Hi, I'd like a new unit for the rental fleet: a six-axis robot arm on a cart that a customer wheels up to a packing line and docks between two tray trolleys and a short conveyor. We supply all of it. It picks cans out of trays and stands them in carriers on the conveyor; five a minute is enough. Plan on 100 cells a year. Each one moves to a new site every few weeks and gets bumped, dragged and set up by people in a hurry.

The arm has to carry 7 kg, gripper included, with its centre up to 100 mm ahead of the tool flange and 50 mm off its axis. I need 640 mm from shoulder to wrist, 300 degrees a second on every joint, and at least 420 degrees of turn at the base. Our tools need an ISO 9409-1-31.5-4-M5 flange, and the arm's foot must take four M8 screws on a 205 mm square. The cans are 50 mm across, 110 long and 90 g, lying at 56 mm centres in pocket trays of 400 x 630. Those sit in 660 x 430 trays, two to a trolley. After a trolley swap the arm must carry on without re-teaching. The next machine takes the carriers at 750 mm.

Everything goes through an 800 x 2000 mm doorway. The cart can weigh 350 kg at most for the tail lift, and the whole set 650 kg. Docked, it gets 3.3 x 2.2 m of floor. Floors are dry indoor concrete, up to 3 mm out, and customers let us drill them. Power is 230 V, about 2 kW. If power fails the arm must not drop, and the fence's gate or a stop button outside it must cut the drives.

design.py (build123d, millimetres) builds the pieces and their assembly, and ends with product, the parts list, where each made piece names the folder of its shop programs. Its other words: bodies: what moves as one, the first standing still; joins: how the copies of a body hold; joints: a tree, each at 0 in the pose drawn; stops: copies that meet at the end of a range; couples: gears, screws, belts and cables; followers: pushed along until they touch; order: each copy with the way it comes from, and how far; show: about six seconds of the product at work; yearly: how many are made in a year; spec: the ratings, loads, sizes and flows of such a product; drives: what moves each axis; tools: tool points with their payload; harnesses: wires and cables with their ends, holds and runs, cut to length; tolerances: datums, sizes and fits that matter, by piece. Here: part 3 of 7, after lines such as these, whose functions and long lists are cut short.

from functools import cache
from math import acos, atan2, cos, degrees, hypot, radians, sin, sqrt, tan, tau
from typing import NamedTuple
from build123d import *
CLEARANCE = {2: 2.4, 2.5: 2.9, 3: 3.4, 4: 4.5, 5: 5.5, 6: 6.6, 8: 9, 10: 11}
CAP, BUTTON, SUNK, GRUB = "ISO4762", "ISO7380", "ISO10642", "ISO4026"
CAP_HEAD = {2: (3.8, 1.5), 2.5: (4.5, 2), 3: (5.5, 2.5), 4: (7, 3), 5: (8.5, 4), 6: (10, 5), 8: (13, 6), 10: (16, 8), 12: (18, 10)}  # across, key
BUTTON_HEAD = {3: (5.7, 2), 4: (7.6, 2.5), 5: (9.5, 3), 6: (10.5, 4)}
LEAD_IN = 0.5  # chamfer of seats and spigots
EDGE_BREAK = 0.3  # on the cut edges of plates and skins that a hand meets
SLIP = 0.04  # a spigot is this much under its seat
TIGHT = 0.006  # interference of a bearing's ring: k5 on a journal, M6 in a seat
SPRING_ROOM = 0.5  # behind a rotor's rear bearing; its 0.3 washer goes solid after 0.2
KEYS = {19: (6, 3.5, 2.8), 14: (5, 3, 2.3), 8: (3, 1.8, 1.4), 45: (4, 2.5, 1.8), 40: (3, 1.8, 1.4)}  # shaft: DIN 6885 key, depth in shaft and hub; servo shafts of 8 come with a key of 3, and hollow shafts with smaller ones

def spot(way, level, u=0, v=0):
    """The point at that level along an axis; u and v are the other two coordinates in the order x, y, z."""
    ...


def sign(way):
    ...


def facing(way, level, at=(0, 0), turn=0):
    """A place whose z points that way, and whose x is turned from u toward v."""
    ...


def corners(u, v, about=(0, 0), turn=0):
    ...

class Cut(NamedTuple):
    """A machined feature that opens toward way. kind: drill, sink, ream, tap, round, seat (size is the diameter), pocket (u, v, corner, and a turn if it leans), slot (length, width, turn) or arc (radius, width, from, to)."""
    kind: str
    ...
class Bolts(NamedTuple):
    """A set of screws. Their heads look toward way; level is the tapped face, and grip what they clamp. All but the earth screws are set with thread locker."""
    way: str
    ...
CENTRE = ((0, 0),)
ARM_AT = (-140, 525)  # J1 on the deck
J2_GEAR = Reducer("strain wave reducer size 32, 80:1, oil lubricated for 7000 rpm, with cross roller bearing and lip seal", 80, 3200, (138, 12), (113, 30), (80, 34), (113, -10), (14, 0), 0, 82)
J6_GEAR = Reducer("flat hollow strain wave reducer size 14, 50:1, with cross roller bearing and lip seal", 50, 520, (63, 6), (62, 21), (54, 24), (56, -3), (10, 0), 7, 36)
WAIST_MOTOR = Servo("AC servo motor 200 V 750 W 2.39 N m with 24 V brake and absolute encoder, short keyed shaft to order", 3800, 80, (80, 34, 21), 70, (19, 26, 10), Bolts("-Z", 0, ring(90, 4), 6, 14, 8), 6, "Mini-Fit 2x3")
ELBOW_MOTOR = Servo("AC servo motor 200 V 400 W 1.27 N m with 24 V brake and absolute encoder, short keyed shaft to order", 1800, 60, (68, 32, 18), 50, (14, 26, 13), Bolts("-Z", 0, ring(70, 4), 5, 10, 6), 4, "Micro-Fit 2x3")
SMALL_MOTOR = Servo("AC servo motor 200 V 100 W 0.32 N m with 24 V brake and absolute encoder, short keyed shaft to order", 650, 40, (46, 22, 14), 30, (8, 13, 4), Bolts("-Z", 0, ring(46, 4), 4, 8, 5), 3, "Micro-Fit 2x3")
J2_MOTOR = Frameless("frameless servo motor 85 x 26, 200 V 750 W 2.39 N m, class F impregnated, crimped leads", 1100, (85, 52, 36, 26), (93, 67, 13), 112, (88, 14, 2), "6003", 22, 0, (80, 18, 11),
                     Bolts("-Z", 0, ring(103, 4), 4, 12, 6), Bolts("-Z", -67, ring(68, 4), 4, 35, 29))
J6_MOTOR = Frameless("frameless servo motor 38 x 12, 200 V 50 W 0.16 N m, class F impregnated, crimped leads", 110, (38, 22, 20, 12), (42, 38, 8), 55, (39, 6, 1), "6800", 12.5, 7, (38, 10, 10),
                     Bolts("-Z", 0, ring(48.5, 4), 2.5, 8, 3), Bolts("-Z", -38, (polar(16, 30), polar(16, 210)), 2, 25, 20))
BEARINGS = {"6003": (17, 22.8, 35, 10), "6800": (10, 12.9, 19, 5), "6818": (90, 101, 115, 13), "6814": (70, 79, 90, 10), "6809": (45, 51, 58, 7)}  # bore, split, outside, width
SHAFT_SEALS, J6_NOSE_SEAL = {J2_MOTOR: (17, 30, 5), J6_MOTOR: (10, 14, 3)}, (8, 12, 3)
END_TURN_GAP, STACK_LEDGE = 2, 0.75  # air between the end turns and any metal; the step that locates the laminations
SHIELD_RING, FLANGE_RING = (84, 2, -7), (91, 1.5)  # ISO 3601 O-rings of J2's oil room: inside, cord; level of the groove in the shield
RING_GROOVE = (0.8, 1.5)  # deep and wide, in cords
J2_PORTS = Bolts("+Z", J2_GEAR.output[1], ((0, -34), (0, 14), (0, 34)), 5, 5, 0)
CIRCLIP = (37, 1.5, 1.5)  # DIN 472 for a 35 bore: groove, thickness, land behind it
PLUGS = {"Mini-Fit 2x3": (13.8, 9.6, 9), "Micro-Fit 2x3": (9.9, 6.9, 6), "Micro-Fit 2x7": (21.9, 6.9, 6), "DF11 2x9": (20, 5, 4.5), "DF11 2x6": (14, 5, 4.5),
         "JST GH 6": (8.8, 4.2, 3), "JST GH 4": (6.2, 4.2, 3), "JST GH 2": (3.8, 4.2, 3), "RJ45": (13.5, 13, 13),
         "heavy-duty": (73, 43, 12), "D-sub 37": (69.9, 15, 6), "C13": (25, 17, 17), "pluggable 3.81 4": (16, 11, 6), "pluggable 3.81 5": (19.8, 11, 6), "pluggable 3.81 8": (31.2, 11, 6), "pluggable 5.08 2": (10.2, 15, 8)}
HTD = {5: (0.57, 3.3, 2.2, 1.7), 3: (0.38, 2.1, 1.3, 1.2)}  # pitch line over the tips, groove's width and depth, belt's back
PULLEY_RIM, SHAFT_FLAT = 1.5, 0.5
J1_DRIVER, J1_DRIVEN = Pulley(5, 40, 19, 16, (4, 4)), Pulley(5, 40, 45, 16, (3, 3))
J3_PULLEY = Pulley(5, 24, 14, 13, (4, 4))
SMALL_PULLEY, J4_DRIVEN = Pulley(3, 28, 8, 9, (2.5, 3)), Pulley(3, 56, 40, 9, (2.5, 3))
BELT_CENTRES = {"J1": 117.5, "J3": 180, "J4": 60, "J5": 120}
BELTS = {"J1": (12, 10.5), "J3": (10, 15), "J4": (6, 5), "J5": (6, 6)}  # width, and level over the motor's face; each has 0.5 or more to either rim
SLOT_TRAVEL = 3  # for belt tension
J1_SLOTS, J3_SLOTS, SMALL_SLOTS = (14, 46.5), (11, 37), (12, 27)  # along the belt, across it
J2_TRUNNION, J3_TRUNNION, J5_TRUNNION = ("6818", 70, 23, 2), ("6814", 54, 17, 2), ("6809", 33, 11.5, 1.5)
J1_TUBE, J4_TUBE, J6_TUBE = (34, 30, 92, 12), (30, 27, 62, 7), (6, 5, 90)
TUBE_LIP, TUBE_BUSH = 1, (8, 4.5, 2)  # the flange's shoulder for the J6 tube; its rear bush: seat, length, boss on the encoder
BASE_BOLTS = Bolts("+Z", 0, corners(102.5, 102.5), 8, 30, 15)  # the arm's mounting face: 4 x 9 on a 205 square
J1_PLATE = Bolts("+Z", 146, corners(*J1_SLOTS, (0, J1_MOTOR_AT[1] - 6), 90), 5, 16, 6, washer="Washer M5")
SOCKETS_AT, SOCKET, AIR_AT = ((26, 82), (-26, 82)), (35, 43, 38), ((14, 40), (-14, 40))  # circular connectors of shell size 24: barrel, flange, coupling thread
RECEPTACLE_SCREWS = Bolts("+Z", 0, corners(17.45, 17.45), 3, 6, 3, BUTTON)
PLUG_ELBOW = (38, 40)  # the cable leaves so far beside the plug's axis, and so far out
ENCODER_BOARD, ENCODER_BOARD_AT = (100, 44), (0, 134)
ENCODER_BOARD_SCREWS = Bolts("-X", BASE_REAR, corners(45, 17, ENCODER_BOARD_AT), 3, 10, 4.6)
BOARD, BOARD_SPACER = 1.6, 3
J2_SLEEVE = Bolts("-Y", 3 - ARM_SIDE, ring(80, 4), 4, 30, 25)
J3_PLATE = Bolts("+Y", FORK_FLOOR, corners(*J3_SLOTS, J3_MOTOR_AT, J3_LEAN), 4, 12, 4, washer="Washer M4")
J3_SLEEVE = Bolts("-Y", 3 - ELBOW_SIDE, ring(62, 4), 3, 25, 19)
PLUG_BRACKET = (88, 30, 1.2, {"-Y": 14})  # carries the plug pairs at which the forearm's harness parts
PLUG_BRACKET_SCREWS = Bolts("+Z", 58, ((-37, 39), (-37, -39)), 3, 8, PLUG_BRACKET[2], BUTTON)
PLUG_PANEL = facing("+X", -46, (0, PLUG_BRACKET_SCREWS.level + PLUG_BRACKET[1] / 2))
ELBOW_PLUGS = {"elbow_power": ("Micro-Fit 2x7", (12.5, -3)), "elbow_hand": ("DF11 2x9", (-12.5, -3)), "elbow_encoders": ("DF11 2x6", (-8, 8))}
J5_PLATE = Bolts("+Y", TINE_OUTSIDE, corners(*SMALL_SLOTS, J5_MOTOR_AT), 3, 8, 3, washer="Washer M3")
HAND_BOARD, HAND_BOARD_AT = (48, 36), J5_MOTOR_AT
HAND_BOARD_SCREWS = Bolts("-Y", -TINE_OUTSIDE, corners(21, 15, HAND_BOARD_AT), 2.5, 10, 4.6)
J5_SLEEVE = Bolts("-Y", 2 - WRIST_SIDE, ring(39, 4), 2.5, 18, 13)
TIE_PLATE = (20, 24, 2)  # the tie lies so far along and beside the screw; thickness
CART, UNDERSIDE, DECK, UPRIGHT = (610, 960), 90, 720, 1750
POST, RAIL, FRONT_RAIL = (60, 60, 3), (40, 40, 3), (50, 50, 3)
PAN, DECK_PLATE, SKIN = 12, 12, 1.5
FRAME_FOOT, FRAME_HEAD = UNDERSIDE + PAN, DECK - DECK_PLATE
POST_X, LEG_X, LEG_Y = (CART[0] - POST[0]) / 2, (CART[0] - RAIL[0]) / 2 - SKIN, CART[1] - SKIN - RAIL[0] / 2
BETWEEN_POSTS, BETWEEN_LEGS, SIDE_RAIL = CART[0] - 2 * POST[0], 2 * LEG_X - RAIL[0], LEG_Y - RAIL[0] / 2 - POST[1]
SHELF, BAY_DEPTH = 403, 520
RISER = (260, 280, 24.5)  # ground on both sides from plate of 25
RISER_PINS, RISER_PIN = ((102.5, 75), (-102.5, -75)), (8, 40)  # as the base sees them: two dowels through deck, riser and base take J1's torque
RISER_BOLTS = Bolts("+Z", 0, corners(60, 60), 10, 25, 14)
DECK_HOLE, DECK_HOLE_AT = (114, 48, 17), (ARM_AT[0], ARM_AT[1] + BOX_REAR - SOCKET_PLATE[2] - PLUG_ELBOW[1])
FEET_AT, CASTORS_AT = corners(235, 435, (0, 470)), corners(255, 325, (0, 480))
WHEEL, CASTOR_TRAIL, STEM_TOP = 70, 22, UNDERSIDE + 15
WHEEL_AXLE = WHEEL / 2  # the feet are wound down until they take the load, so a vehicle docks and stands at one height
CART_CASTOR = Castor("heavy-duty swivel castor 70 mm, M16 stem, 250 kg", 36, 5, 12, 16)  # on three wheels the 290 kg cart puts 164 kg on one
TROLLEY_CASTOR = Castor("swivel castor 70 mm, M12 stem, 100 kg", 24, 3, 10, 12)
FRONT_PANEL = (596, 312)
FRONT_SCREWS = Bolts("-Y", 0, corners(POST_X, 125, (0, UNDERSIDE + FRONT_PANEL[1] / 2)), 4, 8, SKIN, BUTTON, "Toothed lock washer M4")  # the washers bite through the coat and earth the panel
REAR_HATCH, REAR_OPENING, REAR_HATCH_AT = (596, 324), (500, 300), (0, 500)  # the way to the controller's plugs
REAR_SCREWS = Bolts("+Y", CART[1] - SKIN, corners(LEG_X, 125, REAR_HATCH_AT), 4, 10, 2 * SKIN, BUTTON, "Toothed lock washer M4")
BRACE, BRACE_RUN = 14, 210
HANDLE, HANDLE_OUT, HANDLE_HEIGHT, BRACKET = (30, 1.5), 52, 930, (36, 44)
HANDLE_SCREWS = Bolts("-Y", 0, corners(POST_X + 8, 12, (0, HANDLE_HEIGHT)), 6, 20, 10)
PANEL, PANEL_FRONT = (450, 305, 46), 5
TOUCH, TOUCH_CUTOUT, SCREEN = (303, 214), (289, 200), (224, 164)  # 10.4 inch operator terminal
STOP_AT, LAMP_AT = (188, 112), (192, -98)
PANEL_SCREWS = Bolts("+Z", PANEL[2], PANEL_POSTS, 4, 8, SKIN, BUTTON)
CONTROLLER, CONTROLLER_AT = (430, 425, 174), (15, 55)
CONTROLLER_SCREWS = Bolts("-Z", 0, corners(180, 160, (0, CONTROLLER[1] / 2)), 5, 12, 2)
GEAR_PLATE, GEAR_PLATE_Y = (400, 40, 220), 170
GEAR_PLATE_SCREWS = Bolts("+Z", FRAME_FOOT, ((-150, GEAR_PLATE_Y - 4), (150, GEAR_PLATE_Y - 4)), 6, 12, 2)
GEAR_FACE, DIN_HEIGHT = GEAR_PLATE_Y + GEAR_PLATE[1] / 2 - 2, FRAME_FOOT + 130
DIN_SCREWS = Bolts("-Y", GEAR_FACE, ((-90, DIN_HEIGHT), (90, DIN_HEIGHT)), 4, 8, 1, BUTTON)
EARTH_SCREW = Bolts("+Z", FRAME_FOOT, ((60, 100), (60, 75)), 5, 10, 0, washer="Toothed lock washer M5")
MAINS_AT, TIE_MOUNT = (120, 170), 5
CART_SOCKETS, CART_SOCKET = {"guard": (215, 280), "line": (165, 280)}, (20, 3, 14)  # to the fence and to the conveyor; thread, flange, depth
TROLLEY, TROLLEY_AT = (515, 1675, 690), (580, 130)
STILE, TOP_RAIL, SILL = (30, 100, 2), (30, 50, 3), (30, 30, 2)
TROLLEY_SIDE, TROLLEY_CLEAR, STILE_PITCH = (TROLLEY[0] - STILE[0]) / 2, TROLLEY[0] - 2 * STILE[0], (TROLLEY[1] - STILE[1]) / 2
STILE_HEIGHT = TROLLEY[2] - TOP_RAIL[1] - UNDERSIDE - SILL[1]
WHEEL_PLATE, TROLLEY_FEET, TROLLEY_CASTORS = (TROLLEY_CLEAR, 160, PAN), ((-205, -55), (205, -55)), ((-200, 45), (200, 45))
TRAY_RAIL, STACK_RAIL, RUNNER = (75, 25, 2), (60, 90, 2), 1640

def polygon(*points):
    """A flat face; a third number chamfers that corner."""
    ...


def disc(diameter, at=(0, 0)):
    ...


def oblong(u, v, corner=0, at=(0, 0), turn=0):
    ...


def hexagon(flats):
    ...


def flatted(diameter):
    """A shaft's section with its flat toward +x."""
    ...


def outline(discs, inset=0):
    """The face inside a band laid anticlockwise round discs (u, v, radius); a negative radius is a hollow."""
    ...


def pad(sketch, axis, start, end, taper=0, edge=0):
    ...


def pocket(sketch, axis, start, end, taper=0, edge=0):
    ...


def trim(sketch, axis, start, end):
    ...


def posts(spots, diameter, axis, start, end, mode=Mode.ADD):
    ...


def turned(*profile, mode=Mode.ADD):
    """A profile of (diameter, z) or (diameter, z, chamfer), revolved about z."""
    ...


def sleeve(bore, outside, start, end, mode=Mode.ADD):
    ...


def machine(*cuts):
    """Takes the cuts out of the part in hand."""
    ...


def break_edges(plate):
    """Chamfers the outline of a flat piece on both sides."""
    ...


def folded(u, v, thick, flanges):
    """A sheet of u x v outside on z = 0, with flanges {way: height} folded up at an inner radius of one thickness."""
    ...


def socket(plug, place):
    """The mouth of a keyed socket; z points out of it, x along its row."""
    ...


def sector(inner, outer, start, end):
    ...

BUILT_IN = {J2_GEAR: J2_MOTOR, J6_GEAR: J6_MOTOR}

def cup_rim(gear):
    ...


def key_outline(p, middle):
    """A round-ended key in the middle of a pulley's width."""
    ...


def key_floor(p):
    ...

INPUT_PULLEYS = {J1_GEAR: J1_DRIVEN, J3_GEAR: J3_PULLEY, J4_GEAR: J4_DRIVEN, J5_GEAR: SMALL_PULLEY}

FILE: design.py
MOTOR_PULLEYS = {WAIST_MOTOR: J1_DRIVER, ELBOW_MOTOR: J3_PULLEY, SMALL_MOTOR: SMALL_PULLEY}


def wave_generator(gear):
    (shaft, end), p = gear.shaft, INPUT_PULLEYS.get(gear)
    keyway = p and key_outline(p, end + p.width / 2)
    with BuildPart() as cam:
        sleeve(0, gear.cup - 2.1, cup_rim(gear), gear.flange[1] - 1)
        if p:
            turned((0, end), (shaft - 0.01, end, 0.3), (shaft - 0.01, end + p.width), (shaft + 2, end + p.width), (shaft + 2, cup_rim(gear)), (0, cup_rim(gear)))
            pocket(keyway, "X", key_floor(p), shaft)
            if gear.bore:
                sleeve(0, gear.bore, end, gear.flange[1], Mode.SUBTRACT)
        else:
            pocket(flatted(shaft + SLIP), "Z", gear.back[1], gear.flange[1])
            if gear is J6_GEAR:  # the shaft seal nests in it
                sleeve(0, SHAFT_SEALS[J6_MOTOR][1] + 5, gear.back[1], gear.back[1] + shaft_nose(gear)[0], Mode.SUBTRACT)
    return cam.part


# ---------------------------------------------------------------- servo motors: stator, rotor, brake, encoder

def servo_sockets(motor):
    """Power and encoder sockets, on the +x side."""
    stator, brake, encoder = motor.lengths
    return facing("+X", motor.square / 2, (0, -stator - brake / 2)), facing("+X", motor.square / 2, (0, -stator - brake - encoder / 2))


def servo_stator(motor):
    half, length = motor.square / 2, motor.lengths[0]
    with BuildPart() as stator:
        pad(oblong(motor.square, motor.square, 2), "Z", -length, 0)
        relief = CAP_HEAD[motor.bolts.size][0] / 2 + 0.5
        for at in corners(*[motor.bolts.spots[0][0] - relief + half] * 2):
            pocket(oblong(motor.square, motor.square, relief, at), "Z", -length, motor.bolts.top)
        turned((0, 0), (motor.pilot - SLIP, 0), (motor.pilot - SLIP, 2.5, LEAD_IN), (0, 2.5))
        sleeve(0, motor.shaft[0] + 2.06, -length, 3, Mode.SUBTRACT)
        sleeve(0, half + 5, 6 - length, -10, Mode.SUBTRACT)
        machine(motor.bolts.clear())
    return stator.part


def servo_rotor(motor):
    (stator, brake, _), (shaft, out, shoulder), p = motor.lengths, motor.shaft, MOTOR_PULLEYS[motor]
    keyway = key_outline(p, shoulder + p.width / 2)
    with BuildPart() as rotor:
        turned((0, -stator - brake - 4), (shaft, -stator - brake - 4), (shaft, -stator), (shaft + 2, -stator), (shaft + 2, shoulder), (shaft - 0.01, shoulder), (shaft - 0.01, out, 0.3), (0, out))
        pocket(keyway, "X", key_floor(p), shaft)
        sleeve(0, motor.square / 2 + 4, 6.1 - stator, -10.1)  # magnets
        sleeve(0, motor.square / 2, -stator - 5, -stator - 2)  # brake disc
        sleeve(0, motor.square / 2, -stator - brake - 4, -stator - brake - 3)  # code disc
    return rotor.part


def servo_can(motor, start, end, plug, mouth):
    with BuildPart() as can:
        sleeve(0, motor.square - 3, start, end)
        pad(oblong(12, 18, 1, (motor.square / 2 - 6, 0)), "Z", start, end)
        sleeve(0, motor.square / 2 + 2, end - 6, end, Mode.SUBTRACT)
        socket(plug, mouth)
    return can.part


def servo_brake(motor):
    stator, brake, _ = motor.lengths
    with BuildPart() as body:
        add(servo_can(motor, -stator - brake, -stator, motor.plug, servo_sockets(motor)[0]))
        sleeve(0, motor.shaft[0] + 1, -stator - brake, 0, Mode.SUBTRACT)
    return body.part


def servo_encoder(motor):
    return servo_can(motor, -sum(motor.lengths), -sum(motor.lengths[:2]), "JST GH 6", servo_sockets(motor)[1])


def motor_plate(motor, shape, slots, screw):
    """The motor's pilot sits in its bore; slots along x set the belt's tension"""
    with BuildPart() as plate:
        pad(shape, "Z", 0, motor.plate)
        with BuildSketch():
            Circle(motor.pilot / 2 + 0.1)
            with Locations(*slots):
                SlotCenterToCenter(SLOT_TRAVEL, CLEARANCE[screw])
        extrude(amount=motor.plate, mode=Mode.SUBTRACT)
        machine(motor.bolts.tapped())
    return plate.part


def make_j1_motor_plate():
    return motor_plate(WAIST_MOTOR, oblong(81, 105, 10), corners(*J1_SLOTS, (-6, 0)), J1_PLATE.size)


def make_j3_motor_plate():
    return motor_plate(ELBOW_MOTOR, disc(90), corners(*J3_SLOTS), J3_PLATE.size)


def make_small_motor_plate():
    return motor_plate(SMALL_MOTOR, oblong(44, 64, 4), corners(*SMALL_SLOTS), J5_PLATE.size)


# ---------------------------------------------------------------- built-in motors of J2 and J6

def motor_levels(motor):
    """The shaft's two shoulders, and the back of the encoder."""
    return -motor.shield[1], motor.housing[2] - motor.housing[1], -motor.housing[1] - sum(motor.brake[1:])


LEAD_SLOTS = {J2_MOTOR: ("-X", 37, 8), J6_MOTOR: ("+Y", 15, 5)}  # side, radius at which the stator's leads start, width


def rotor_middle(motor):
    return sum(motor_levels(motor)[:2]) / 2


def lead_slot(motor):
    """The stator's leads leave by it and pass outside brake and encoder, to a plug of their own."""
    (way, radius, wide), (outside, length, wall) = LEAD_SLOTS[motor], motor.housing
    return Cut("pocket", way, sign(way) * outside / 2, ((0, -length),), (wide, 2 * (wall + wide / 2), wide / 2 - 0.5), (outside + wide) / 2 - radius - 0.5, "stator leads")


def winding_end(motor):
    way, radius, _ = LEAD_SLOTS[motor]
    return Pos(spot(way, sign(way) * radius)) * facing("-Z", motor_levels(motor)[1] + END_TURN_GAP, turn=90 * (way[1] == "X"))


def housing_holes(motor):
    """At J2, oil that passes the lip is flung out of four weep holes ahead of the stator, at any angle of the arm."""
    weeps = [Cut("drill", way, sign(way) * motor.housing[0] / 2, ((0, motor_levels(motor)[0] - 3),), 3, 6, "weep hole") for way in ("+X", "+Y", "-X", "-Y") if motor is J2_MOTOR]
    return [*weeps, motor.bolts.on("+Z", -motor.bolts.grip).clear()._replace(depth=motor.bolts.grip), motor.brake_bolts.tapped(wall=motor.housing[2])]


def turned_housing(motor):
    (outside, length, _), (front, rear, _), (_, split, seat, wide) = motor.housing, motor_levels(motor), BEARINGS[motor.bearing]
    stator, ledge, mouth = motor.stator[0], rotor_middle(motor) - motor.stator[3] / 2, 0.8 if motor is J2_MOTOR else 0.3
    with BuildPart() as housing:
        turned((motor.shield[0], 0, mouth), (motor.flange, 0, 0.3), (motor.flange, -motor.bolts.grip, 0.3), (outside, -motor.bolts.grip), (outside, -length, LEAD_IN),
               (seat + 5, -length, 0.3), (seat + 5, 1 - length), (round(split + 3), 1 - length),  # centres the brake
               (round(split + 3), rear - wide - SPRING_ROOM), (seat + TIGHT, rear - wide - SPRING_ROOM), (seat + TIGHT, rear, 0.3),
               (stator - 2 * STACK_LEDGE, rear), (stator - 2 * STACK_LEDGE, ledge), (stator, ledge), (stator, front), (motor.shield[0], front))
    return housing.part


def motor_housing(motor):
    with BuildPart() as housing:
        add(turned_housing(motor))
        machine(lead_slot(motor), *housing_holes(motor))
    return housing.part


def seal_levels(motor):
    """From and to where the shaft seal sits, ahead of the front bearing."""
    start = BEARINGS[motor.bearing][3] - motor.shield[1] + 1
    return start, start + SHAFT_SEALS[motor][2]


SHIELD_GROOVE = J2_MOTOR.shield[0] - 2 * RING_GROOVE[0] * SHIELD_RING[1], SHIELD_RING[2] - RING_GROOVE[1] * SHIELD_RING[1] / 2, RING_GROOVE[1] * SHIELD_RING[1]  # root, level, width


def o_ring(mean, cord):
    """Drawn with its free cord; the groove squeezes it by a fifth."""
    with BuildPart() as rubber:
        Torus(mean / 2, cord / 2)
    return rubber.part


def oil_plug(vent=False):
    """Its head has a bonded sealing ring; the vent's valve opens at 0.1 bar, and holds oil in any position."""
    with BuildPart() as body:
        turned((0, -J2_PORTS.length), (J2_PORTS.size, -J2_PORTS.length, LEAD_IN), (J2_PORTS.size, 0), (8, 0), (8, 7 if vent else 3.5, LEAD_IN), (0, 7 if vent else 3.5))
        pocket(hexagon(3), "Z", 4.5 if vent else 1, 7)
        if vent:
            sleeve(0, 1.5, -J2_PORTS.length, 3, Mode.SUBTRACT)
    return body.part


def motor_shield(motor):
    """Closes the reducer: J6's grease by sealant on its spigot, J2's oil by an O-ring. At J2 a circlip locks the front bearing against the wave generator's thrust."""
    (outside, deep, high), (_, split, seat, wide), (start, end), seal = motor.shield, BEARINGS[motor.bearing], seal_levels(motor), SHAFT_SEALS[motor][1]
    way, (groove, clip, land) = min(round(split + 3), seal), CIRCLIP
    nose = [(seal + 4, high), (seal + 4, end)] if end > high else []
    back = [(seat - TIGHT, -deep - clip - land, 0.3), (groove + 7, -deep - clip - land), (groove + 7, -deep)] if motor is J2_MOTOR else [(seat - TIGHT, -deep, 0.3)]
    ledge = [(seal, start), (way, start)] if way < seal else []
    with BuildPart() as shield:
        turned(*back, (outside - SLIP, -deep, 0.3), (outside - SLIP, high, 0.3), *nose, (seal, end, 0.3), *ledge, (way, wide - deep), (seat - TIGHT, wide - deep))
        if motor is J2_MOTOR:
            sleeve(0, groove, -deep - clip, -deep, Mode.SUBTRACT)
            sleeve(SHIELD_GROOVE[0], outside, SHIELD_GROOVE[1], sum(SHIELD_GROOVE[1:]), Mode.SUBTRACT)
    return shield.part


def shaft_seal(motor):
    return plain_ring(*SHAFT_SEALS[motor][:2], *seal_levels(motor))


def make_circlip():
    with BuildPart() as clip:
        pad(sector(CIRCLIP[0] / 2 - 3.4, CIRCLIP[0] / 2, 20, 340), "Z", 0, CIRCLIP[1])
    return clip.part


def shaft_nose(gear):
    """From and to where the wave generator sits on the motor's shaft."""
    return max(cup_rim(gear) - gear.back[1], seal_levels(BUILT_IN[gear])[1] + 0.5), gear.flange[1] - 1 - gear.back[1]


def shaft_flats(motor, gear):
    ends = ((gear.shaft[0], shaft_nose(gear)[0] + 16, "wave generator"), (BEARINGS[motor.bearing][0], -motor.housing[1] - 17, "brake hub"))
    return [Cut("pocket", "+X", d / 2, ((0, z),), (20, 32, 3), SHAFT_FLAT, "flat for the " + part) for d, z, part in ends]


def magnet_levels(motor):
    middle, half = rotor_middle(motor), motor.stator[2] / 2 - 3
    return middle - half, middle + half


def motor_shaft(motor, gear):
    (front, rear, tail), (journal, _, _, wide), (start, end), collar = motor_levels(motor), BEARINGS[motor.bearing], shaft_nose(gear), magnet_levels(motor)[0]
    tail += 4
    if motor.bore:  # runs on into the seal in the reducer's output
        nose = [(journal, end, 0.3), (J6_NOSE_SEAL[0], end), (J6_NOSE_SEAL[0], end + 5.5, 0.2), (motor.bore, end + 5.5)]
    else:
        nose = [(journal, start, LEAD_IN), (gear.shaft[0], start), (gear.shaft[0], end, 0.3), (0, end)]
    with BuildPart() as shaft:
        turned((motor.bore, tail), (journal, tail, 0.3), (journal, rear - wide - 1), (journal + TIGHT, rear - wide), (journal + TIGHT, rear), (motor.shoulder, rear),
               (motor.shoulder, rear + 1.5), (motor.shoulder + 2, rear + 1.5), (motor.shoulder + 2, collar), (motor.shoulder, collar), (motor.shoulder, front),
               (journal + TIGHT, front), (journal + TIGHT, front + wide), (journal, front + wide + 1), *nose)
        machine(*shaft_flats(motor, gear))
    return shaft.part


def make_j2_motor_housing():
    return motor_housing(J2_MOTOR)


def make_j6_motor_housing():
    return motor_housing(J6_MOTOR)


def make_j2_motor_shield():
    return motor_shield(J2_MOTOR)


def make_j6_motor_shield():
    return motor_shield(J6_MOTOR)


def make_j2_motor_shaft():
    return motor_shaft(J2_MOTOR, J2_GEAR)


def make_j6_motor_shaft():
    return motor_shaft(J6_MOTOR, J6_GEAR)


@cache
def plain_ring(bore, outside, start, end):
    with BuildPart() as part:
        sleeve(bore, outside, start, end)
    return part.part


def frameless_stator(motor):
    middle, (outside, bore, length, stack) = rotor_middle(motor), motor.stator
    with BuildPart() as stator:
        sleeve(bore, outside - SLIP, middle - stack / 2, middle + stack / 2)
        sleeve(bore - 1 + 2 * END_TURN_GAP, outside - 2 * (STACK_LEDGE + END_TURN_GAP), middle - length / 2, middle + length / 2)  # end turns
    return stator.part


def frameless_rotor(motor):
    return plain_ring(motor.shoulder + SLIP, motor.stator[1] - 1, *magnet_levels(motor))


BUILT_IN_SOCKETS = {J2_MOTOR: tuple(facing("-Y", -42, (0, -J2_MOTOR.housing[1] - behind)) for behind in (9, 24)),
                    J6_MOTOR: tuple(facing("-Z", motor_levels(J6_MOTOR)[2], (0, v)) for v in (12.5, -11))}  # brake, encoder
J6_SOCKET_BLOCK = oblong(7, 9, 0, (0, 12.5))
BRAKE_DISC = (2, 5)  # its faces, behind the housing


def encoder_pilot(motor):
    return round(0.45 * motor.brake[0] + 3)

def flat_brake(motor):
    """Its disc floats between a steel counter plate and the armature."""
    (outside, length, _), top, (_, split, seat, _) = motor.brake, -motor.housing[1], BEARINGS[motor.bearing]
    bore, pilot, recess = round(split + 3), seat + 5 - SLIP, encoder_pilot(motor)
    with BuildPart() as brake:
        turned((bore, top + 0.8), (pilot, top + 0.8, 0.3), (pilot, top), (outside, top), (outside, top - length), (recess, top - length), (recess, top - length + 1), (bore, top - length + 1))
        sleeve(0, 0.7 * outside - 4, top - BRAKE_DISC[1] - 0.1, top - BRAKE_DISC[0] + 0.1, Mode.SUBTRACT)
        posts(motor.brake_bolts.spots, CLEARANCE[motor.brake_bolts.size], "Z", top - length, top, Mode.SUBTRACT)
        if motor is J2_MOTOR:
            pad(oblong(20, 10, 1, (0, -37)), "Z", top - length, top)
        else:
            pad(oblong(7, 5, 0, (0, 14.5)), "Z", top - length, top - length - 3.2)
            pad(J6_SOCKET_BLOCK, "Z", top - length - 3.2, motor_levels(motor)[2])
        socket("JST GH 2", BUILT_IN_SOCKETS[motor][0])
    return brake.part


def brake_hub(motor):
    """A hexagon that the shaft's flat drives. It butts on the rear bearing's inner ring, and the code disc butts on it; the brake lifts off over it."""
    journal, _, _, wide = BEARINGS[motor.bearing]
    start, top, end = motor_levels(motor)[1] - wide, -motor.housing[1], -motor.housing[1] - motor.brake[1] - 0.5
    with BuildPart() as hub:
        sleeve(0, motor.shoulder, end, start)
        pad(hexagon(motor.shoulder + 0.2), "Z", top - BRAKE_DISC[0] + 1, top - BRAKE_DISC[1] - 1)
        pocket(flatted(journal + SLIP), "Z", start, end)
        sleeve(0, journal + SLIP, top - 1.5, start, Mode.SUBTRACT)
    return hub.part


def brake_disc(motor):
    front, back = (-motor.housing[1] - depth for depth in BRAKE_DISC)
    with BuildPart() as lining:
        sleeve(0, 0.7 * motor.brake[0] - 5, back, front)
        pocket(hexagon(motor.shoulder + 0.25), "Z", back, front)
    return lining.part


def ring_encoder(motor):
    (outside, _, length), back, (_, signal) = motor.brake, motor_levels(motor)[2], BUILT_IN_SOCKETS[motor]
    with BuildPart() as encoder:
        sleeve(0, outside, back, back + length)
        sleeve(0, encoder_pilot(motor) - 0.02, back + length, back + length + 0.8)
        sleeve(0, BEARINGS[motor.bearing][0] + 1, back + 2.5, 0, Mode.SUBTRACT)
        sleeve(0, 0.45 * outside, back + length - 6.5, 0, Mode.SUBTRACT)
        posts(motor.brake_bolts.spots, CLEARANCE[motor.brake_bolts.size], "Z", back, 0, Mode.SUBTRACT)
        if motor is J2_MOTOR:
            pad(oblong(20, 10, 1, (0, -37)), "Z", back, back + length)
        else:
            pocket(J6_SOCKET_BLOCK, "Z", back, 0)
            sleeve(0, TUBE_BUSH[0] + 4, back - TUBE_BUSH[2], back)
            sleeve(0, TUBE_BUSH[0], back - TUBE_BUSH[2], 0, Mode.SUBTRACT)
        socket("JST GH 6", signal)
    return encoder.part


def code_disc(motor):
    """It slides up to the brake's hub, which sets its gap; a light retaining compound holds it."""
    top = -motor.housing[1] - motor.brake[1]
    return plain_ring(BEARINGS[motor.bearing][0] + SLIP, 0.45 * motor.brake[0] - 2, top - 6, top - 0.5)


def preload_washer(motor):
    """A bowed spring washer that presses the rear bearing's sliding outer ring."""
    _, split, seat, wide = BEARINGS[motor.bearing]
    floor, thick = motor_levels(motor)[1] - wide - SPRING_ROOM - 0.15, 0.3
    with BuildPart() as washer:
        with BuildSketch() as bow:
            with BuildLine():
                ThreePointArc((-seat / 2, floor + thick / 2), (0, floor + SPRING_ROOM + thick / 2), (seat / 2, floor + thick / 2))
            trace(line_width=thick)
        pad(bow.sketch.face(), "Y", -seat, seat)
        sleeve(round(split + 3), seat - 0.4, floor - 1, floor + 3, Mode.INTERSECT)
    return washer.part


def ball_track(split, wide):
    """The balls and their cage are one ridge on the inner ring"""
    return [(split, 0), (split, wide / 2 - 1), (split + 2, wide / 2), (split, wide / 2 + 1), (split, wide)]


def inner_ring(name):
    bore, split, _, wide = BEARINGS[name]
    with BuildPart() as part:
        turned((bore, 0), *ball_track(split, wide), (bore, wide))
    return part.part


@cache
def outer_ring(name):
    _, split, outside, wide = BEARINGS[name]
    with BuildPart() as part:
        turned((outside, wide, 0.3), (outside, 0, 0.3), *ball_track(split + 0.1, wide))
    return part.part


# ---------------------------------------------------------------- pulleys, belts, trunnions, guide tubes

def toothed_pulley(p):
    """HTD grooves above one rim at z = 0; a key along +x drives it, and a set screw on the key keeps it against the shaft's shoulder."""
    _, wide, deep, _ = HTD[p.pitch]
    with BuildPart() as pulley:
        turned((p.bore, 0, 0.3), (2 * p.radius + 4, 0), (2 * p.radius + 4, PULLEY_RIM), (2 * p.radius, PULLEY_RIM), (2 * p.radius, p.width), (p.bore, p.width, 0.3))
        with BuildSketch(Plane.XY.offset(PULLEY_RIM)):
            with PolarLocations(p.radius - deep + wide / 2 + 2, p.teeth):
                SlotCenterToCenter(4, wide)
        extrude(amount=p.width, mode=Mode.SUBTRACT)
        pocket(oblong(p.bore / 2 + KEYS[p.bore][2], KEYS[p.bore][0], 0, (p.bore / 4 + KEYS[p.bore][2] / 2, 0)), "Z", 0, p.width)
        machine(grub_hole(p))
    return pulley.part


def grub_hole(p):
    return Cut("drill", "+X", p.radius, ((0, p.width / 2),), p.grub[0], p.radius - p.bore / 2 + 1)


def make_j1_motor_pulley():
    return toothed_pulley(J1_DRIVER)


def make_j1_input_pulley():
    return toothed_pulley(J1_DRIVEN)


def make_j3_pulley():
    return toothed_pulley(J3_PULLEY)


def make_j4_input_pulley():
    return toothed_pulley(J4_DRIVEN)


def make_small_pulley():
    return toothed_pulley(SMALL_PULLEY)


def timing_belt(driver, driven, joint):
    """The belt's back, from the motor at the origin along +x; its teeth are left off"""
    discs, (width, low) = ((0, 0, driver.radius + 0.02), (BELT_CENTRES[joint], 0, driven.radius + 0.02)), BELTS[joint]
    with BuildPart() as belt:
        pad(outline(discs, -HTD[driver.pitch][3]), "Z", low, low + width)
        pocket(outline(discs), "Z", low, low + width)
    return belt.part


def trunnion_holes(bolts):
    return bolts.on("+Z", 0).clear()


def trunnion(sizes, bolts):
    """A hollow journal that the harness passes; its lip holds the bearing's inner ring."""
    name, bore, length, lip = sizes
    journal, _, _, wide = BEARINGS[name]
    with BuildPart() as part:
        turned((bore, 0, LEAD_IN), (journal - SLIP, 0, LEAD_IN), (journal - SLIP, length - wide - 1), (journal + TIGHT, length - wide), (journal + TIGHT, length),
               (journal + 4, length), (journal + 4, length + lip, LEAD_IN), (bore, length + lip, LEAD_IN))
        machine(trunnion_holes(bolts))
    return part.part


def make_j2_trunnion():
    return trunnion(J2_TRUNNION, J2_SLEEVE)


def make_j3_trunnion():
    return trunnion(J3_TRUNNION, J3_SLEEVE)


def make_j5_trunnion():
    return trunnion(J5_TRUNNION, J5_SLEEVE)


def tube_neck(outside, seat):
    """Diameters of a guide tube's neck and barb, and the barb's level."""
    return outside + 1 - SLIP, outside + 1.7, -seat - 0.2


def guide_tube(outside, bore, length, seat):
    """Keeps the harness off the fast hollow shaft; pushed in until its barb springs out behind the seat."""
    neck, barb, catch = tube_neck(outside, seat)
    with BuildPart() as tube:
        turned((bore, -length, LEAD_IN), (outside, -length), (outside, catch - 5), (barb, catch - 1), (barb, catch), (neck, catch), (neck, 0), (outside + 5, 0), (outside + 5, 2, LEAD_IN), (bore, 2, 2))
    return tube.part


def make_j1_guide_tube():
    return guide_tube(*J1_TUBE)


def make_j4_guide_tube():
    return guide_tube(*J4_TUBE)


def make_j6_guide_tube():
    outside, bore, length = J6_TUBE
    return plain_ring(bore, outside, -length, 0)


def make_j6_tube_mouth():
    """A plain bearing in the encoder's back: it centres the tube's free end in the motor shaft, and keeps the wires off its edge."""
    (outside, bore, _), (seat, long, _) = J6_TUBE, TUBE_BUSH
    with BuildPart() as mouth:
        turned((outside + 0.14, long, 0.3), (seat + 0.06, long, 0.3), (seat + 0.06, 0), (seat + 3, 0), (seat + 3, -2, LEAD_IN), (bore - 0.5, -2, 1), (bore - 0.5, 0), (outside + 0.14, 0))
    return mouth.part


def make_tie_plate():
    along, beside, thick = TIE_PLATE
    with BuildPart() as plate:
        pad(polygon((-4.5, -5), (4.5, -5), (4.5, beside - 4), (along + 3, beside - 4), (along + 3, beside - 6), (along + 7, beside - 6), (along + 7, beside + 6),
                    (along + 3, beside + 6), (along + 3, beside + 4), (-4.5, beside + 4)), "Z", 0, thick)
        fillet(plate.edges().filter_by(Axis.Z), 0.8)
        machine(Cut("drill", "+Z", thick, CENTRE, CLEARANCE[4], thick))
    return plate.part


WRIST_BRACKET = (12, 6, 0.8, {"+X": 18})
WRIST_BRACKET_HOLE = Cut("drill", "+Z", WRIST_BRACKET[2], ((-2, 0),), CLEARANCE[2], 1)
PLUG_BRACKET_HOLES = Cut("drill", "-Y", -PLUG_BRACKET[1] / 2, tuple((y, x - PLUG_PANEL.position.X) for x, y in PLUG_BRACKET_SCREWS.spots), CLEARANCE[3], 2)


def make_wrist_tie_bracket():
    with BuildPart() as bracket:
        folded(*WRIST_BRACKET)
        machine(WRIST_BRACKET_HOLE)
    return bracket.part


def make_plug_bracket():
    """The Arm harness's three panel housings latch into its windows; the hoses pass beside them."""
    wide, high, thick, _ = PLUG_BRACKET
    with BuildPart() as bracket:
        folded(*PLUG_BRACKET)
        for side in (1, -1):
            pocket(oblong(33, 44, 3, (side * wide / 2, high / 2)), "Z", 0, thick)
        for kind, at in ELBOW_PLUGS.values():
            pocket(oblong(PLUGS[kind][0] + 0.4, PLUGS[kind][1] + 0.4, 0, at), "Z", 0, thick)
        machine(PLUG_BRACKET_HOLES)
    return bracket.part


# ---------------------------------------------------------------- boards and sockets

def bare_board(size, about, screws, *cuts):
    with BuildPart() as board:
        pad(oblong(*size), "Z", 0, BOARD)
        posts([(u - about[0], v - about[1]) for u, v in screws.spots], screws.size + 0.2, "Z", 0, BOARD, Mode.SUBTRACT)
        machine(*cuts)
    return board.part


def make_encoder_board():
    return bare_board(ENCODER_BOARD, ENCODER_BOARD_AT, ENCODER_BOARD_SCREWS, Cut("drill", "+Z", BOARD, ((-23.25, 17), (23.25, 5)), 2.6, BOARD, "cell holder"))


def make_hand_board():
    return bare_board(HAND_BOARD, HAND_BOARD_AT, HAND_BOARD_SCREWS)


def make_panel_socket():
    """A square-flange receptacle; z = 0 on the plate's outer face."""
    barrel, flange, coupling = SOCKET
    with BuildPart() as body:
        pad(oblong(flange, flange, 3), "Z", 0, RECEPTACLE_SCREWS.grip)
        turned((0, -8), (barrel, -8, LEAD_IN), (barrel, 1), (coupling, 1), (coupling, 15, LEAD_IN), (0, 15))
        turned((0, -8), (barrel - 3.8, -8), (barrel - 3.8, -6), (barrel - 2.6, -6), (barrel - 2.6, 0), (barrel - 3.8, 0), (barrel - 3.8, 15), (0, 15), mode=Mode.SUBTRACT)
        machine(RECEPTACLE_SCREWS.clear())
    return body.part


def make_crimp_insert():
    """Latches into the receptacle from behind; its contacts stand 4 apart."""
    nose = SOCKET[0] - 4
    with BuildPart() as body:
        turned((0, -18), (nose + 2, -18), (nose + 2, -8), (nose, -8), (nose, -6), (nose + 1, -6), (nose, -2), (nose, 8, LEAD_IN), (0, 8))
    return body.part


def make_cable_hood():
    """A plug with a coupling ring and an elbow, in one piece"""
    coupling, (aside, out) = SOCKET[2], PLUG_ELBOW
    with BuildPart() as hood:
        turned((coupling, 6), (coupling + 8, 6, 1), (coupling + 8, 22, 1), (32, 22), (32, out + 16, 5), (0, out + 16), (0, 15), (coupling, 15))
        pad(disc(24, (0, out)), "X", 0, aside)
    return hood.part


def make_air_bulkhead():
    with BuildPart() as union:
        pad(hexagon(14), "Z", 0, 4)
        sleeve(0, 12, -12, 8)
        sleeve(0, 4, -12, 8, Mode.SUBTRACT)
    return union.part


def thin_nut(thread, flats, high):
    with BuildPart() as nut:
        pad(hexagon(flats), "Z", 0, high)
        sleeve(0, thread, 0, high, Mode.SUBTRACT)
    return nut.part


@cache
def make_screw(standard):
    kind, sizes = standard.split(" M")
    d, length = (float(n) for n in sizes.split("x"))
    shank = (0, -length), (d, -length, min(0.12 * d, 0.6))
    with BuildPart() as screw:
        if kind == CAP:
            (head, key), top = CAP_HEAD[d], d
            turned(*shank, (d, 0), (head, 0), (head, top, d / 10), (0, top))
        elif kind == BUTTON:
            (head, key), top = BUTTON_HEAD[d], 0.55 * d
            turned(*shank, (d, 0), (head, 0), (head, 0.15 * top), (0.91 * head, 0.4 * top), (1.25 * key, top), (0, top))
        elif kind == SUNK:
            key, top = BUTTON_HEAD[d][1], 0
            turned(*shank, (d, -0.62 * d), (2.24 * d, 0), (0, 0))
        else:
            key, top = d / 2, 0
            turned(*shank, (d, 0), (0, 0))
        pocket(hexagon(key), "Z", top, top - (0.55 if kind == CAP else 0.4) * d)
    return screw.part


# ---------------------------------------------------------------- cart

def box_section(u, v, wall):
    return oblong(u, v, 1.5 * wall).cut(oblong(u - 2 * wall, v - 2 * wall, wall / 2)).face()


def box_tube(section, length):
    with BuildPart() as tube:
        pad(box_section(*section), "Z", 0, length)
    return tube.part


def flat_sheet(u, v, thick, *cuts, handled=False):
    with BuildPart() as sheet:
        pad(oblong(u, v), "Z", 0, thick)
        if handled:
            break_edges(sheet)
        machine(*cuts)
    return sheet.part


POST_LENGTH, POST_CABLE_HOLE, BAR_CABLE_HOLE, CABLE_HOLE = UPRIGHT - FRAME_FOOT, 330, 130, 25


def post_holes(side):
    holes = [bolts._replace(level=-POST[1] / 2, spots=tuple((x - side * POST_X, z - FRAME_FOOT) for x, z in bolts.spots if x * side > 0)).bushed(POST[2]) for bolts in (HANDLE_SCREWS, FRONT_SCREWS)]
    return holes + [Cut("drill", "+Y", POST[1] / 2, ((0, POST_CABLE_HOLE - FRAME_FOOT),), CABLE_HOLE, POST[2] + 1)] * (side > 0)


def post(side):
    half = POST[0] / 2
    with BuildPart() as tube:
        pad(box_section(*POST), "Z", 0, POST_LENGTH)
        pocket(polygon((side * half, POST_LENGTH), (-side * POST[0], POST_LENGTH), (-side * POST[0], POST_LENGTH - 3 * half)), "Y", -POST[1], POST[1])
        machine(*post_holes(side))
    return tube.part


def make_post_left():
    return post(-1)


def make_post_right():
    return post(1)


TOP_BAR_HOLE = Cut("drill", "-Z", -POST[1] / 2, ((BAR_CABLE_HOLE, 0),), CABLE_HOLE, POST[2] + 1)


def make_top_bar():
    half = POST[0] / 2
    with BuildPart() as tube:
        pad(box_section(*POST), "X", -CART[0] / 2, CART[0] / 2)
        trim(polygon((-POST_X + 2 * half, -2 * half), (POST_X - 2 * half, -2 * half), (POST_X + 2 * half, 2 * half), (-POST_X - 2 * half, 2 * half)), "Y", -POST[1], POST[1])
        machine(TOP_BAR_HOLE)
    return tube.part


REAR_LEG_HOLES = REAR_SCREWS._replace(level=RAIL[1] / 2, spots=tuple((0, z - FRAME_FOOT) for x, z in REAR_SCREWS.spots if x > 0)).bushed(RAIL[2])


def make_rear_leg():
    with BuildPart() as leg:
        pad(box_section(*RAIL), "Z", 0, FRAME_HEAD - FRAME_FOOT)
        machine(REAR_LEG_HOLES)
    return leg.part


def make_side_rail():
    return box_tube(RAIL, SIDE_RAIL)


def make_cross_beam():
    return box_tube(RAIL, BETWEEN_LEGS)


def make_front_rail():
    return box_tube(FRONT_RAIL, BETWEEN_POSTS)


PAN_HOLES = [Cut("tap", "+Z", PAN, FEET_AT, 16, PAN + 5), Cut("tap", "+Z", PAN, CASTORS_AT, CART_CASTOR.stem, PAN + 5), GEAR_PLATE_SCREWS.on("+Z", PAN).tapped(wall=PAN), EARTH_SCREW.on("+Z", PAN).tapped(wall=PAN)]


def make_floor_pan():
    """Thick enough to take the threads of feet and castors, and to keep the weight low."""
    with BuildPart() as pan:
        pad(oblong(*CART, 2, (0, CART[1] / 2)), "Z", 0, PAN)
        break_edges(pan)
        machine(*PAN_HOLES)
    return pan.part


PINS_ON_RISER = tuple((-y, x) for x, y in RISER_PINS)


def on_deck(spots):
    return tuple((ARM_AT[0] + u, ARM_AT[1] + v) for u, v in spots)


DECK_HOLES = [RISER_BOLTS._replace(level=DECK_PLATE, spots=on_deck(RISER_BOLTS.spots)).tapped("riser bolts", DECK_PLATE), Cut("ream", "+Z", DECK_PLATE, on_deck(PINS_ON_RISER), RISER_PIN[0], DECK_PLATE + 1, "dowel holes")]


def make_deck():
    with BuildPart() as deck:
        pad(oblong(*CART, 2, (0, CART[1] / 2)), "Z", 0, DECK_PLATE)
        for side in (1, -1):
            pocket(oblong(*POST[:2], 0, (side * POST_X, POST[1] / 2)), "Z", 0, DECK_PLATE)
        pocket(oblong(*DECK_HOLE, DECK_HOLE_AT), "Z", 0, DECK_PLATE)
        break_edges(deck)
        machine(*DECK_HOLES)
    return deck.part


RISER_HOLES = [RISER_BOLTS.recess(RISER[2] - RISER_BOLTS.grip, "counterbores"), RISER_BOLTS._replace(grip=RISER[2]).clear("deck bolts"), BASE_BOLTS.on("+Z", RISER[2]).tapped("arm bolts", RISER[2]),
               Cut("ream", "+Z", RISER[2], PINS_ON_RISER, RISER_PIN[0], RISER[2] + 1, "dowel holes")]


def make_riser():
    with BuildPart() as riser:
        pad(oblong(*RISER[:2], 4), "Z", 0, RISER[2])
        break_edges(riser)
        machine(*RISER_HOLES)
    return riser.part


SKIN_HEIGHT, SKIN_MIDDLE = FRAME_HEAD - FRAME_FOOT, (FRAME_HEAD + FRAME_FOOT) / 2
INLET = (32, 24)


def make_side_skin():
    return flat_sheet(CART[1] - POST[1], SKIN_HEIGHT, SKIN)


def make_rear_skin():
    with BuildPart() as skin:
        pad(oblong(CART[0] - 2 * SKIN, SKIN_HEIGHT, 0, (0, SKIN_MIDDLE)), "Z", 0, SKIN)
        pocket(oblong(INLET[0] + 0.4, INLET[1] + 0.4, 2, MAINS_AT), "Z", 0, SKIN)
        posts(CART_SOCKETS.values(), CART_SOCKET[0] + 0.4, "Z", 0, SKIN, Mode.SUBTRACT)
        pocket(oblong(*REAR_OPENING, 10, REAR_HATCH_AT), "Z", 0, SKIN)
        machine(REAR_SCREWS.on("+Z", 0).clear())
    return skin.part


def hatch_vents():
    """The controller's air leaves here"""
    with BuildSketch(mode=Mode.PRIVATE) as vents:
        with Locations((0, 560)), GridLocations(130, 16, 3, 6):
            SlotOverall(110, 6)
    return vents.sketch


def make_rear_hatch():
    with BuildPart() as hatch:
        pad(oblong(*REAR_HATCH, 5, REAR_HATCH_AT), "Z", 0, SKIN)
        break_edges(hatch)
        extrude(hatch_vents(), SKIN, mode=Mode.SUBTRACT)
        chamfer([edge for vent in hatch.faces().sort_by(Axis.Z)[0].inner_wires() for edge in vent.edges()], EDGE_BREAK)
        machine(REAR_SCREWS.on("+Z", 0).clear())
    return hatch.part


def make_front_panel():
    with BuildPart() as panel:
        pad(oblong(*FRONT_PANEL, 2, (0, UNDERSIDE + FRONT_PANEL[1] / 2)), "Z", 0, SKIN)
        break_edges(panel)
        machine(FRONT_SCREWS.on("+Z", 0).clear())
    return panel.part


BAY = (BETWEEN_POSTS, BAY_DEPTH, 2, {"+X": FRAME_HEAD - FRONT_RAIL[1] - SHELF, "-X": FRAME_HEAD - FRONT_RAIL[1] - SHELF})


def make_bay_liner():
    with BuildPart() as liner:
        folded(*BAY)
        posts([(u + CONTROLLER_AT[0], v + CONTROLLER_AT[1] - BAY_DEPTH / 2) for u, v in CONTROLLER_SCREWS.spots], CLEARANCE[5], "Z", 0, BAY[2], Mode.SUBTRACT)
    return liner.part


BRACE_LENGTH = BRACE_RUN * sqrt(2)


def make_brace():
    d = BRACE
    with BuildPart() as brace:
        sleeve(0, d, -d, BRACE_LENGTH + d)
        trim(polygon((-d, d), (d, -d), (d, BRACE_LENGTH + d), (-d, BRACE_LENGTH - d)), "Y", -d, d)
    return brace.part


PANEL_BOX = (*PANEL[:2], SKIN, dict.fromkeys(("+X", "-X", "+Y", "-Y"), PANEL[2]))
PANEL_CABLE_HOLE = Cut("drill", "-Y", -PANEL[1] / 2, ((BAR_CABLE_HOLE, POST[1] / 2 - PANEL_FRONT),), CABLE_HOLE, SKIN + 1)


def make_panel_box():
    with BuildPart() as box:
        folded(*PANEL_BOX)
        pocket(oblong(*TOUCH_CUTOUT), "Z", 0, SKIN)
        pocket(disc(22.4, (STOP_AT[0], -STOP_AT[1])), "Z", 0, SKIN)  # IEC 60947-5-1, 22 mm
        pocket(disc(8.3, (LAMP_AT[0], -LAMP_AT[1])), "Z", 0, SKIN)
        machine(PANEL_CABLE_HOLE)
    return box.part


SPACER_HOLE = PANEL_SCREWS._replace(spots=CENTRE).tapped()


def make_panel_spacer():
    with BuildPart() as spacer:
        sleeve(0, 10, SKIN, PANEL[2])
        machine(SPACER_HOLE)
    return spacer.part


def make_panel_back():
    return flat_sheet(PANEL[0], PANEL[1] - 1, SKIN, PANEL_SCREWS.on("+Z", 0).clear(), handled=True)


def handle_length(screw_x):
    return 2 * (screw_x - 10)


TROLLEY_HANDLE_SCREWS = Bolts("-Y", -TROLLEY[1] / 2, corners(TROLLEY_SIDE, 12, (0, TROLLEY[2] - TOP_RAIL[1] / 2)), 6, 20, 10)


def make_cart_handle():
    return plain_ring(HANDLE[0] - 2 * HANDLE[1], HANDLE[0], 0, handle_length(HANDLE_SCREWS.spots[0][0]))


def make_trolley_handle():
    return plain_ring(HANDLE[0] - 2 * HANDLE[1], HANDLE[0], 0, handle_length(TROLLEY_SIDE))


def make_handle_bracket():
    """Stands on z = 0 with its screws on the y axis; the tube comes from -x."""
    wide, high = BRACKET
    screws = HANDLE_SCREWS._replace(way="+Z", spots=((0, 12), (0, -12)))
    with BuildPart() as bracket:
        pad(outline(((3 - high / 2, 3, 3), (high / 2 - 3, 3, 3), (0, HANDLE_OUT, HANDLE[0] / 2 + 5))), "X", 10 - wide, 10, edge=2)
        pocket(disc(HANDLE[0] + 0.3, (0, HANDLE_OUT)), "X", 10 - wide, -10)
        machine(screws.clear(), screws.recess(70))
    return bracket.part


def make_levelling_foot():
    with BuildPart() as foot:
        turned((0, 0), (50, 0, 1), (50, 7), (24, 16), (16, 16), (16, STEM_TOP, 1), (0, STEM_TOP))
        pad(hexagon(19), "Z", 16, 24)
    return foot.part


def make_castor_fork(castor):
    side, head, reach = ((0, UNDERSIDE - 30, 22), (CASTOR_TRAIL, WHEEL_AXLE, 11)), castor.width + 30, castor.width / 2 + castor.fork + 3
    with BuildPart() as fork:
        turned((0, UNDERSIDE - 15), (head, UNDERSIDE - 15), (head, UNDERSIDE - 6, 2), (44, UNDERSIDE - 6), (44, UNDERSIDE), (castor.stem, UNDERSIDE), (castor.stem, STEM_TOP, 1), (0, STEM_TOP))
        for s in (1, -1):
            pad(outline(side), "X", s * (castor.width / 2 + 0.2), s * (castor.width / 2 + 0.2 + castor.fork))
        pad(disc(castor.axle, (CASTOR_TRAIL, WHEEL_AXLE)), "X", -reach, reach)
    return fork.part


def make_castor_wheel(castor):
    half, bore = castor.width / 2, castor.axle + 0.1
    with BuildPart() as wheel:
        turned((bore, -half), (WHEEL, -half, 3), (WHEEL, half, 3), (bore, half))
    return wheel.part


# ---------------------------------------------------------------- the cart's electrics; panel units have z = 0 on the panel's face

def barbs(width, at, behind):
    """Spring catches that hold a unit in its cut-out."""
    for side in (1, -1):
        pad(polygon((side * (at - 1), -behind), (side * (at + 0.8), -behind), (side * (at - 1), -behind - 5)), "X", -width / 2, width / 2)


TOUCH_LAN, TOUCH_POWER = facing("+X", 90, (20, -26)), facing("+X", 90, (45, -26))


def make_touch_panel():
    with BuildPart() as panel:
        pad(oblong(*TOUCH, 3), "Z", 0, 6, edge=1.5)
        pad(oblong(TOUCH_CUTOUT[0] - 0.4, TOUCH_CUTOUT[1] - 0.4, 2), "Z", 0, -14)
        pad(oblong(220, 140, 4, (-20, -10)), "Z", -14, -38)
        barbs(200, TOUCH_CUTOUT[1] / 2 - 0.2, SKIN)
        pocket(oblong(SCREEN[0] + 2, SCREEN[1] + 2), "Z", 3, 6)
        socket("RJ45", TOUCH_LAN)
        socket("pluggable 5.08 2", TOUCH_POWER)
    return panel.part


def make_stop_button():
    with BuildPart() as button:
        turned((0, -22), (22, -22, 1), (22, 0), (30, 0), (30, 10), (22, 12), (22, 16), (0, 16))
        pad(disc(40), "Z", 16, 32, edge=9)
    return button.part


def make_pilot_lamp():
    with BuildPart() as lamp:
        turned((0, -16), (8, -16, LEAD_IN), (8, 0), (0, 0))
        pad(disc(11), "Z", 0, 3, edge=1.5)
    return lamp.part


CONTROLLER_FACE, CONTROLLER_STOP = (-12, 88), (28, 112)
CONTROLLER_PORTS = {"CN1": ("heavy-duty", (-180, 110), 90), "CN2": ("D-sub 37", (-125, 110), 90), "mains": ("C13", (40, 40), 0), "stop": ("pluggable 3.81 4", (150, 40), 0), "lan": ("RJ45", (110, 40), 0),
                    "guard": ("pluggable 3.81 8", (150, 80), 0), "line": ("pluggable 3.81 5", (150, 115), 0)}


def make_controller():
    """Origin under the middle of its front."""
    wide, deep, high = CONTROLLER
    with BuildPart() as case:
        pad(oblong(wide, high, 3, (0, high / 2)), "Y", 0, deep)
        pocket(disc(22, CONTROLLER_STOP), "Y", 0, 20)
        machine(CONTROLLER_SCREWS.tapped(), Cut("pocket", "-Y", 0, tuple((140, 40 + 12 * k) for k in range(9)), (100, 5, 2), 2))
        for kind, at, turn in CONTROLLER_PORTS.values():
            socket(kind, facing("+Y", deep, at, turn))
    return case.part


def make_controller_panel():
    with BuildPart() as panel:
        pad(oblong(145, 110, 3, CONTROLLER_FACE), "Y", 0, -4)
        pad(oblong(36, 40, 2, (-100, 52)), "Y", 0, -16, edge=2)  # the teaching pendant's dummy plug
        pocket(disc(22, CONTROLLER_STOP), "Y", 0, -4)
    return panel.part


GEAR_SHEET = (*GEAR_PLATE[:2], 2, {"+Y": GEAR_PLATE[2]})
GEAR_SHEET_HOLES = [Cut("drill", "-Y", GEAR_FACE - GEAR_PLATE_Y, tuple((x, z - FRAME_FOOT) for x, z in DIN_SCREWS.spots), 5.4, 3)]


def make_electrical_plate():
    with BuildPart() as plate:
        folded(*GEAR_SHEET)
        posts([(x, y - GEAR_PLATE_Y) for x, y in GEAR_PLATE_SCREWS.spots], CLEARANCE[6], "Z", 0, 2, Mode.SUBTRACT)
        machine(*GEAR_SHEET_HOLES)
    return plate.part


def make_clinch_nut():
    with BuildPart() as nut:
        turned((4, -0.9), (5.4, -0.9), (5.4, 0), (7.9, 0), (7.9, 2), (4, 2))
    return nut.part


def grommet(hole, wall):
    """Lines a hole through a wall that lies under z = 0"""
    lip, way = (Face(hole.outer_wire().offset_2d(by)) for by in (3, -2))
    with BuildPart() as rubber:
        pad(hole, "Z", -wall, 0)
        pad(lip, "Z", 0, 1.5)
        pad(lip, "Z", -wall, -wall - 1.5)
        pocket(way, "Z", -wall - 1.5, 1.5)
    return rubber.part


def make_din_rail():
    """EN 60715, 35 x 7.5."""
    half = ((13.5, 0), (13.5, 6.5), (17.5, 6.5), (17.5, 7.5), (12.5, 7.5), (12.5, 1))
    with BuildPart() as rail:
        pad(polygon(*half, *((-v, z) for v, z in half[::-1])), "X", -100, 100)
        posts([(x, 0) for x, _ in DIN_SCREWS.spots], CLEARANCE[4], "Z", 0, 1, Mode.SUBTRACT)
    return rail.part


def rail_unit(width):
    """A modular unit that clips over the rail's lips."""
    half = ((17, 4), (45, 4), (45, 50), (22, 50), (22, 70))
    with BuildPart() as unit:
        pad(polygon((17.6, 7.5), (17.6, 6.4), (17, 6.4), *half, *((-v, z) for v, z in half[::-1]), (-17, 6.4), (-17.6, 6.4), (-17.6, 7.5)), "X", -width / 2, width / 2)
    return unit.part


def make_cart_socket():
    """IEC 61076-2-101, M12."""
    barrel, flange, deep = CART_SOCKET
    with BuildPart() as body:
        pad(hexagon(24), "Z", 0, flange)
        turned((0, -deep), (barrel, -deep, LEAD_IN), (barrel, 0), (0, 0))
        sleeve(0, 15.4, flange - 9.2, flange, Mode.SUBTRACT)
        sleeve(0, 8.2, -deep, flange - 1)  # contact block
    return body.part


def make_tie_mount():
    with BuildPart() as mount:
        pad(oblong(19, 19, 1), "Z", 0, 1.2)
        pad(oblong(12, 7), "Z", 0, TIE_MOUNT)
        pocket(oblong(5.5, 7), "Z", 1.2, TIE_MOUNT - 1.2)
    return mount.part


def make_mains_inlet():
    with BuildPart() as inlet:
        pad(oblong(*INLET, 2), "Z", 0, -22)
        pad(oblong(INLET[0] + 6, INLET[1] + 6, 3), "Z", 0, 3)
        pocket(oblong(INLET[0] - 4, INLET[1] - 4, 2), "Z", 3, -17)
        barbs(14, INLET[1] / 2, SKIN)
    return inlet.part


# ---------------------------------------------------------------- trolleys

def make_trolley_sill():
    return box_tube(SILL, TROLLEY[1] - 2 * SILL[0])


def make_trolley_end_sill():
    return box_tube(SILL, TROLLEY[0])


def make_trolley_stile():
    return box_tube(STILE, STILE_HEIGHT)


def make_trolley_top_rail():
    return box_tube(TOP_RAIL, TROLLEY[1] - 2 * TOP_RAIL[0])


END_RAIL_HOLES = TROLLEY_HANDLE_SCREWS._replace(way="-X", level=-TOP_RAIL[0] / 2, spots=corners(12, TROLLEY_SIDE, (0, TROLLEY[0] / 2))).bushed(TOP_RAIL[2])


def make_trolley_end_rail():
    with BuildPart() as rail:
        pad(box_section(*TOP_RAIL), "Z", 0, TROLLEY[0])
        machine(END_RAIL_HOLES)
    return rail.part


WHEEL_PLATE_HOLES = [Cut("tap", "+Z", PAN, TROLLEY_FEET, 16, PAN + 5), Cut("tap", "+Z", PAN, TROLLEY_CASTORS, TROLLEY_CASTOR.stem, PAN + 5)]


def make_wheel_plate():
    return flat_sheet(*WHEEL_PLATE, *WHEEL_PLATE_HOLES, handled=True)


def make_trolley_floor():
    return flat_sheet(TROLLEY_CLEAR, TROLLEY[1], SKIN, handled=True)


def make_trolley_top():
    return flat_sheet(*TROLLEY[:2], SKIN, handled=True)


def make_trolley_side_skin():
    return flat_sheet(TROLLEY[1], TROLLEY[2] - UNDERSIDE, SKIN, handled=True)


def make_trolley_end_skin():
    return flat_sheet(TROLLEY[0] + 2 * SKIN, TROLLEY[2] - TOP_RAIL[1] - UNDERSIDE, SKIN, handled=True)


def make_tray_rail():
    return box_tube(TRAY_RAIL, RUNNER)
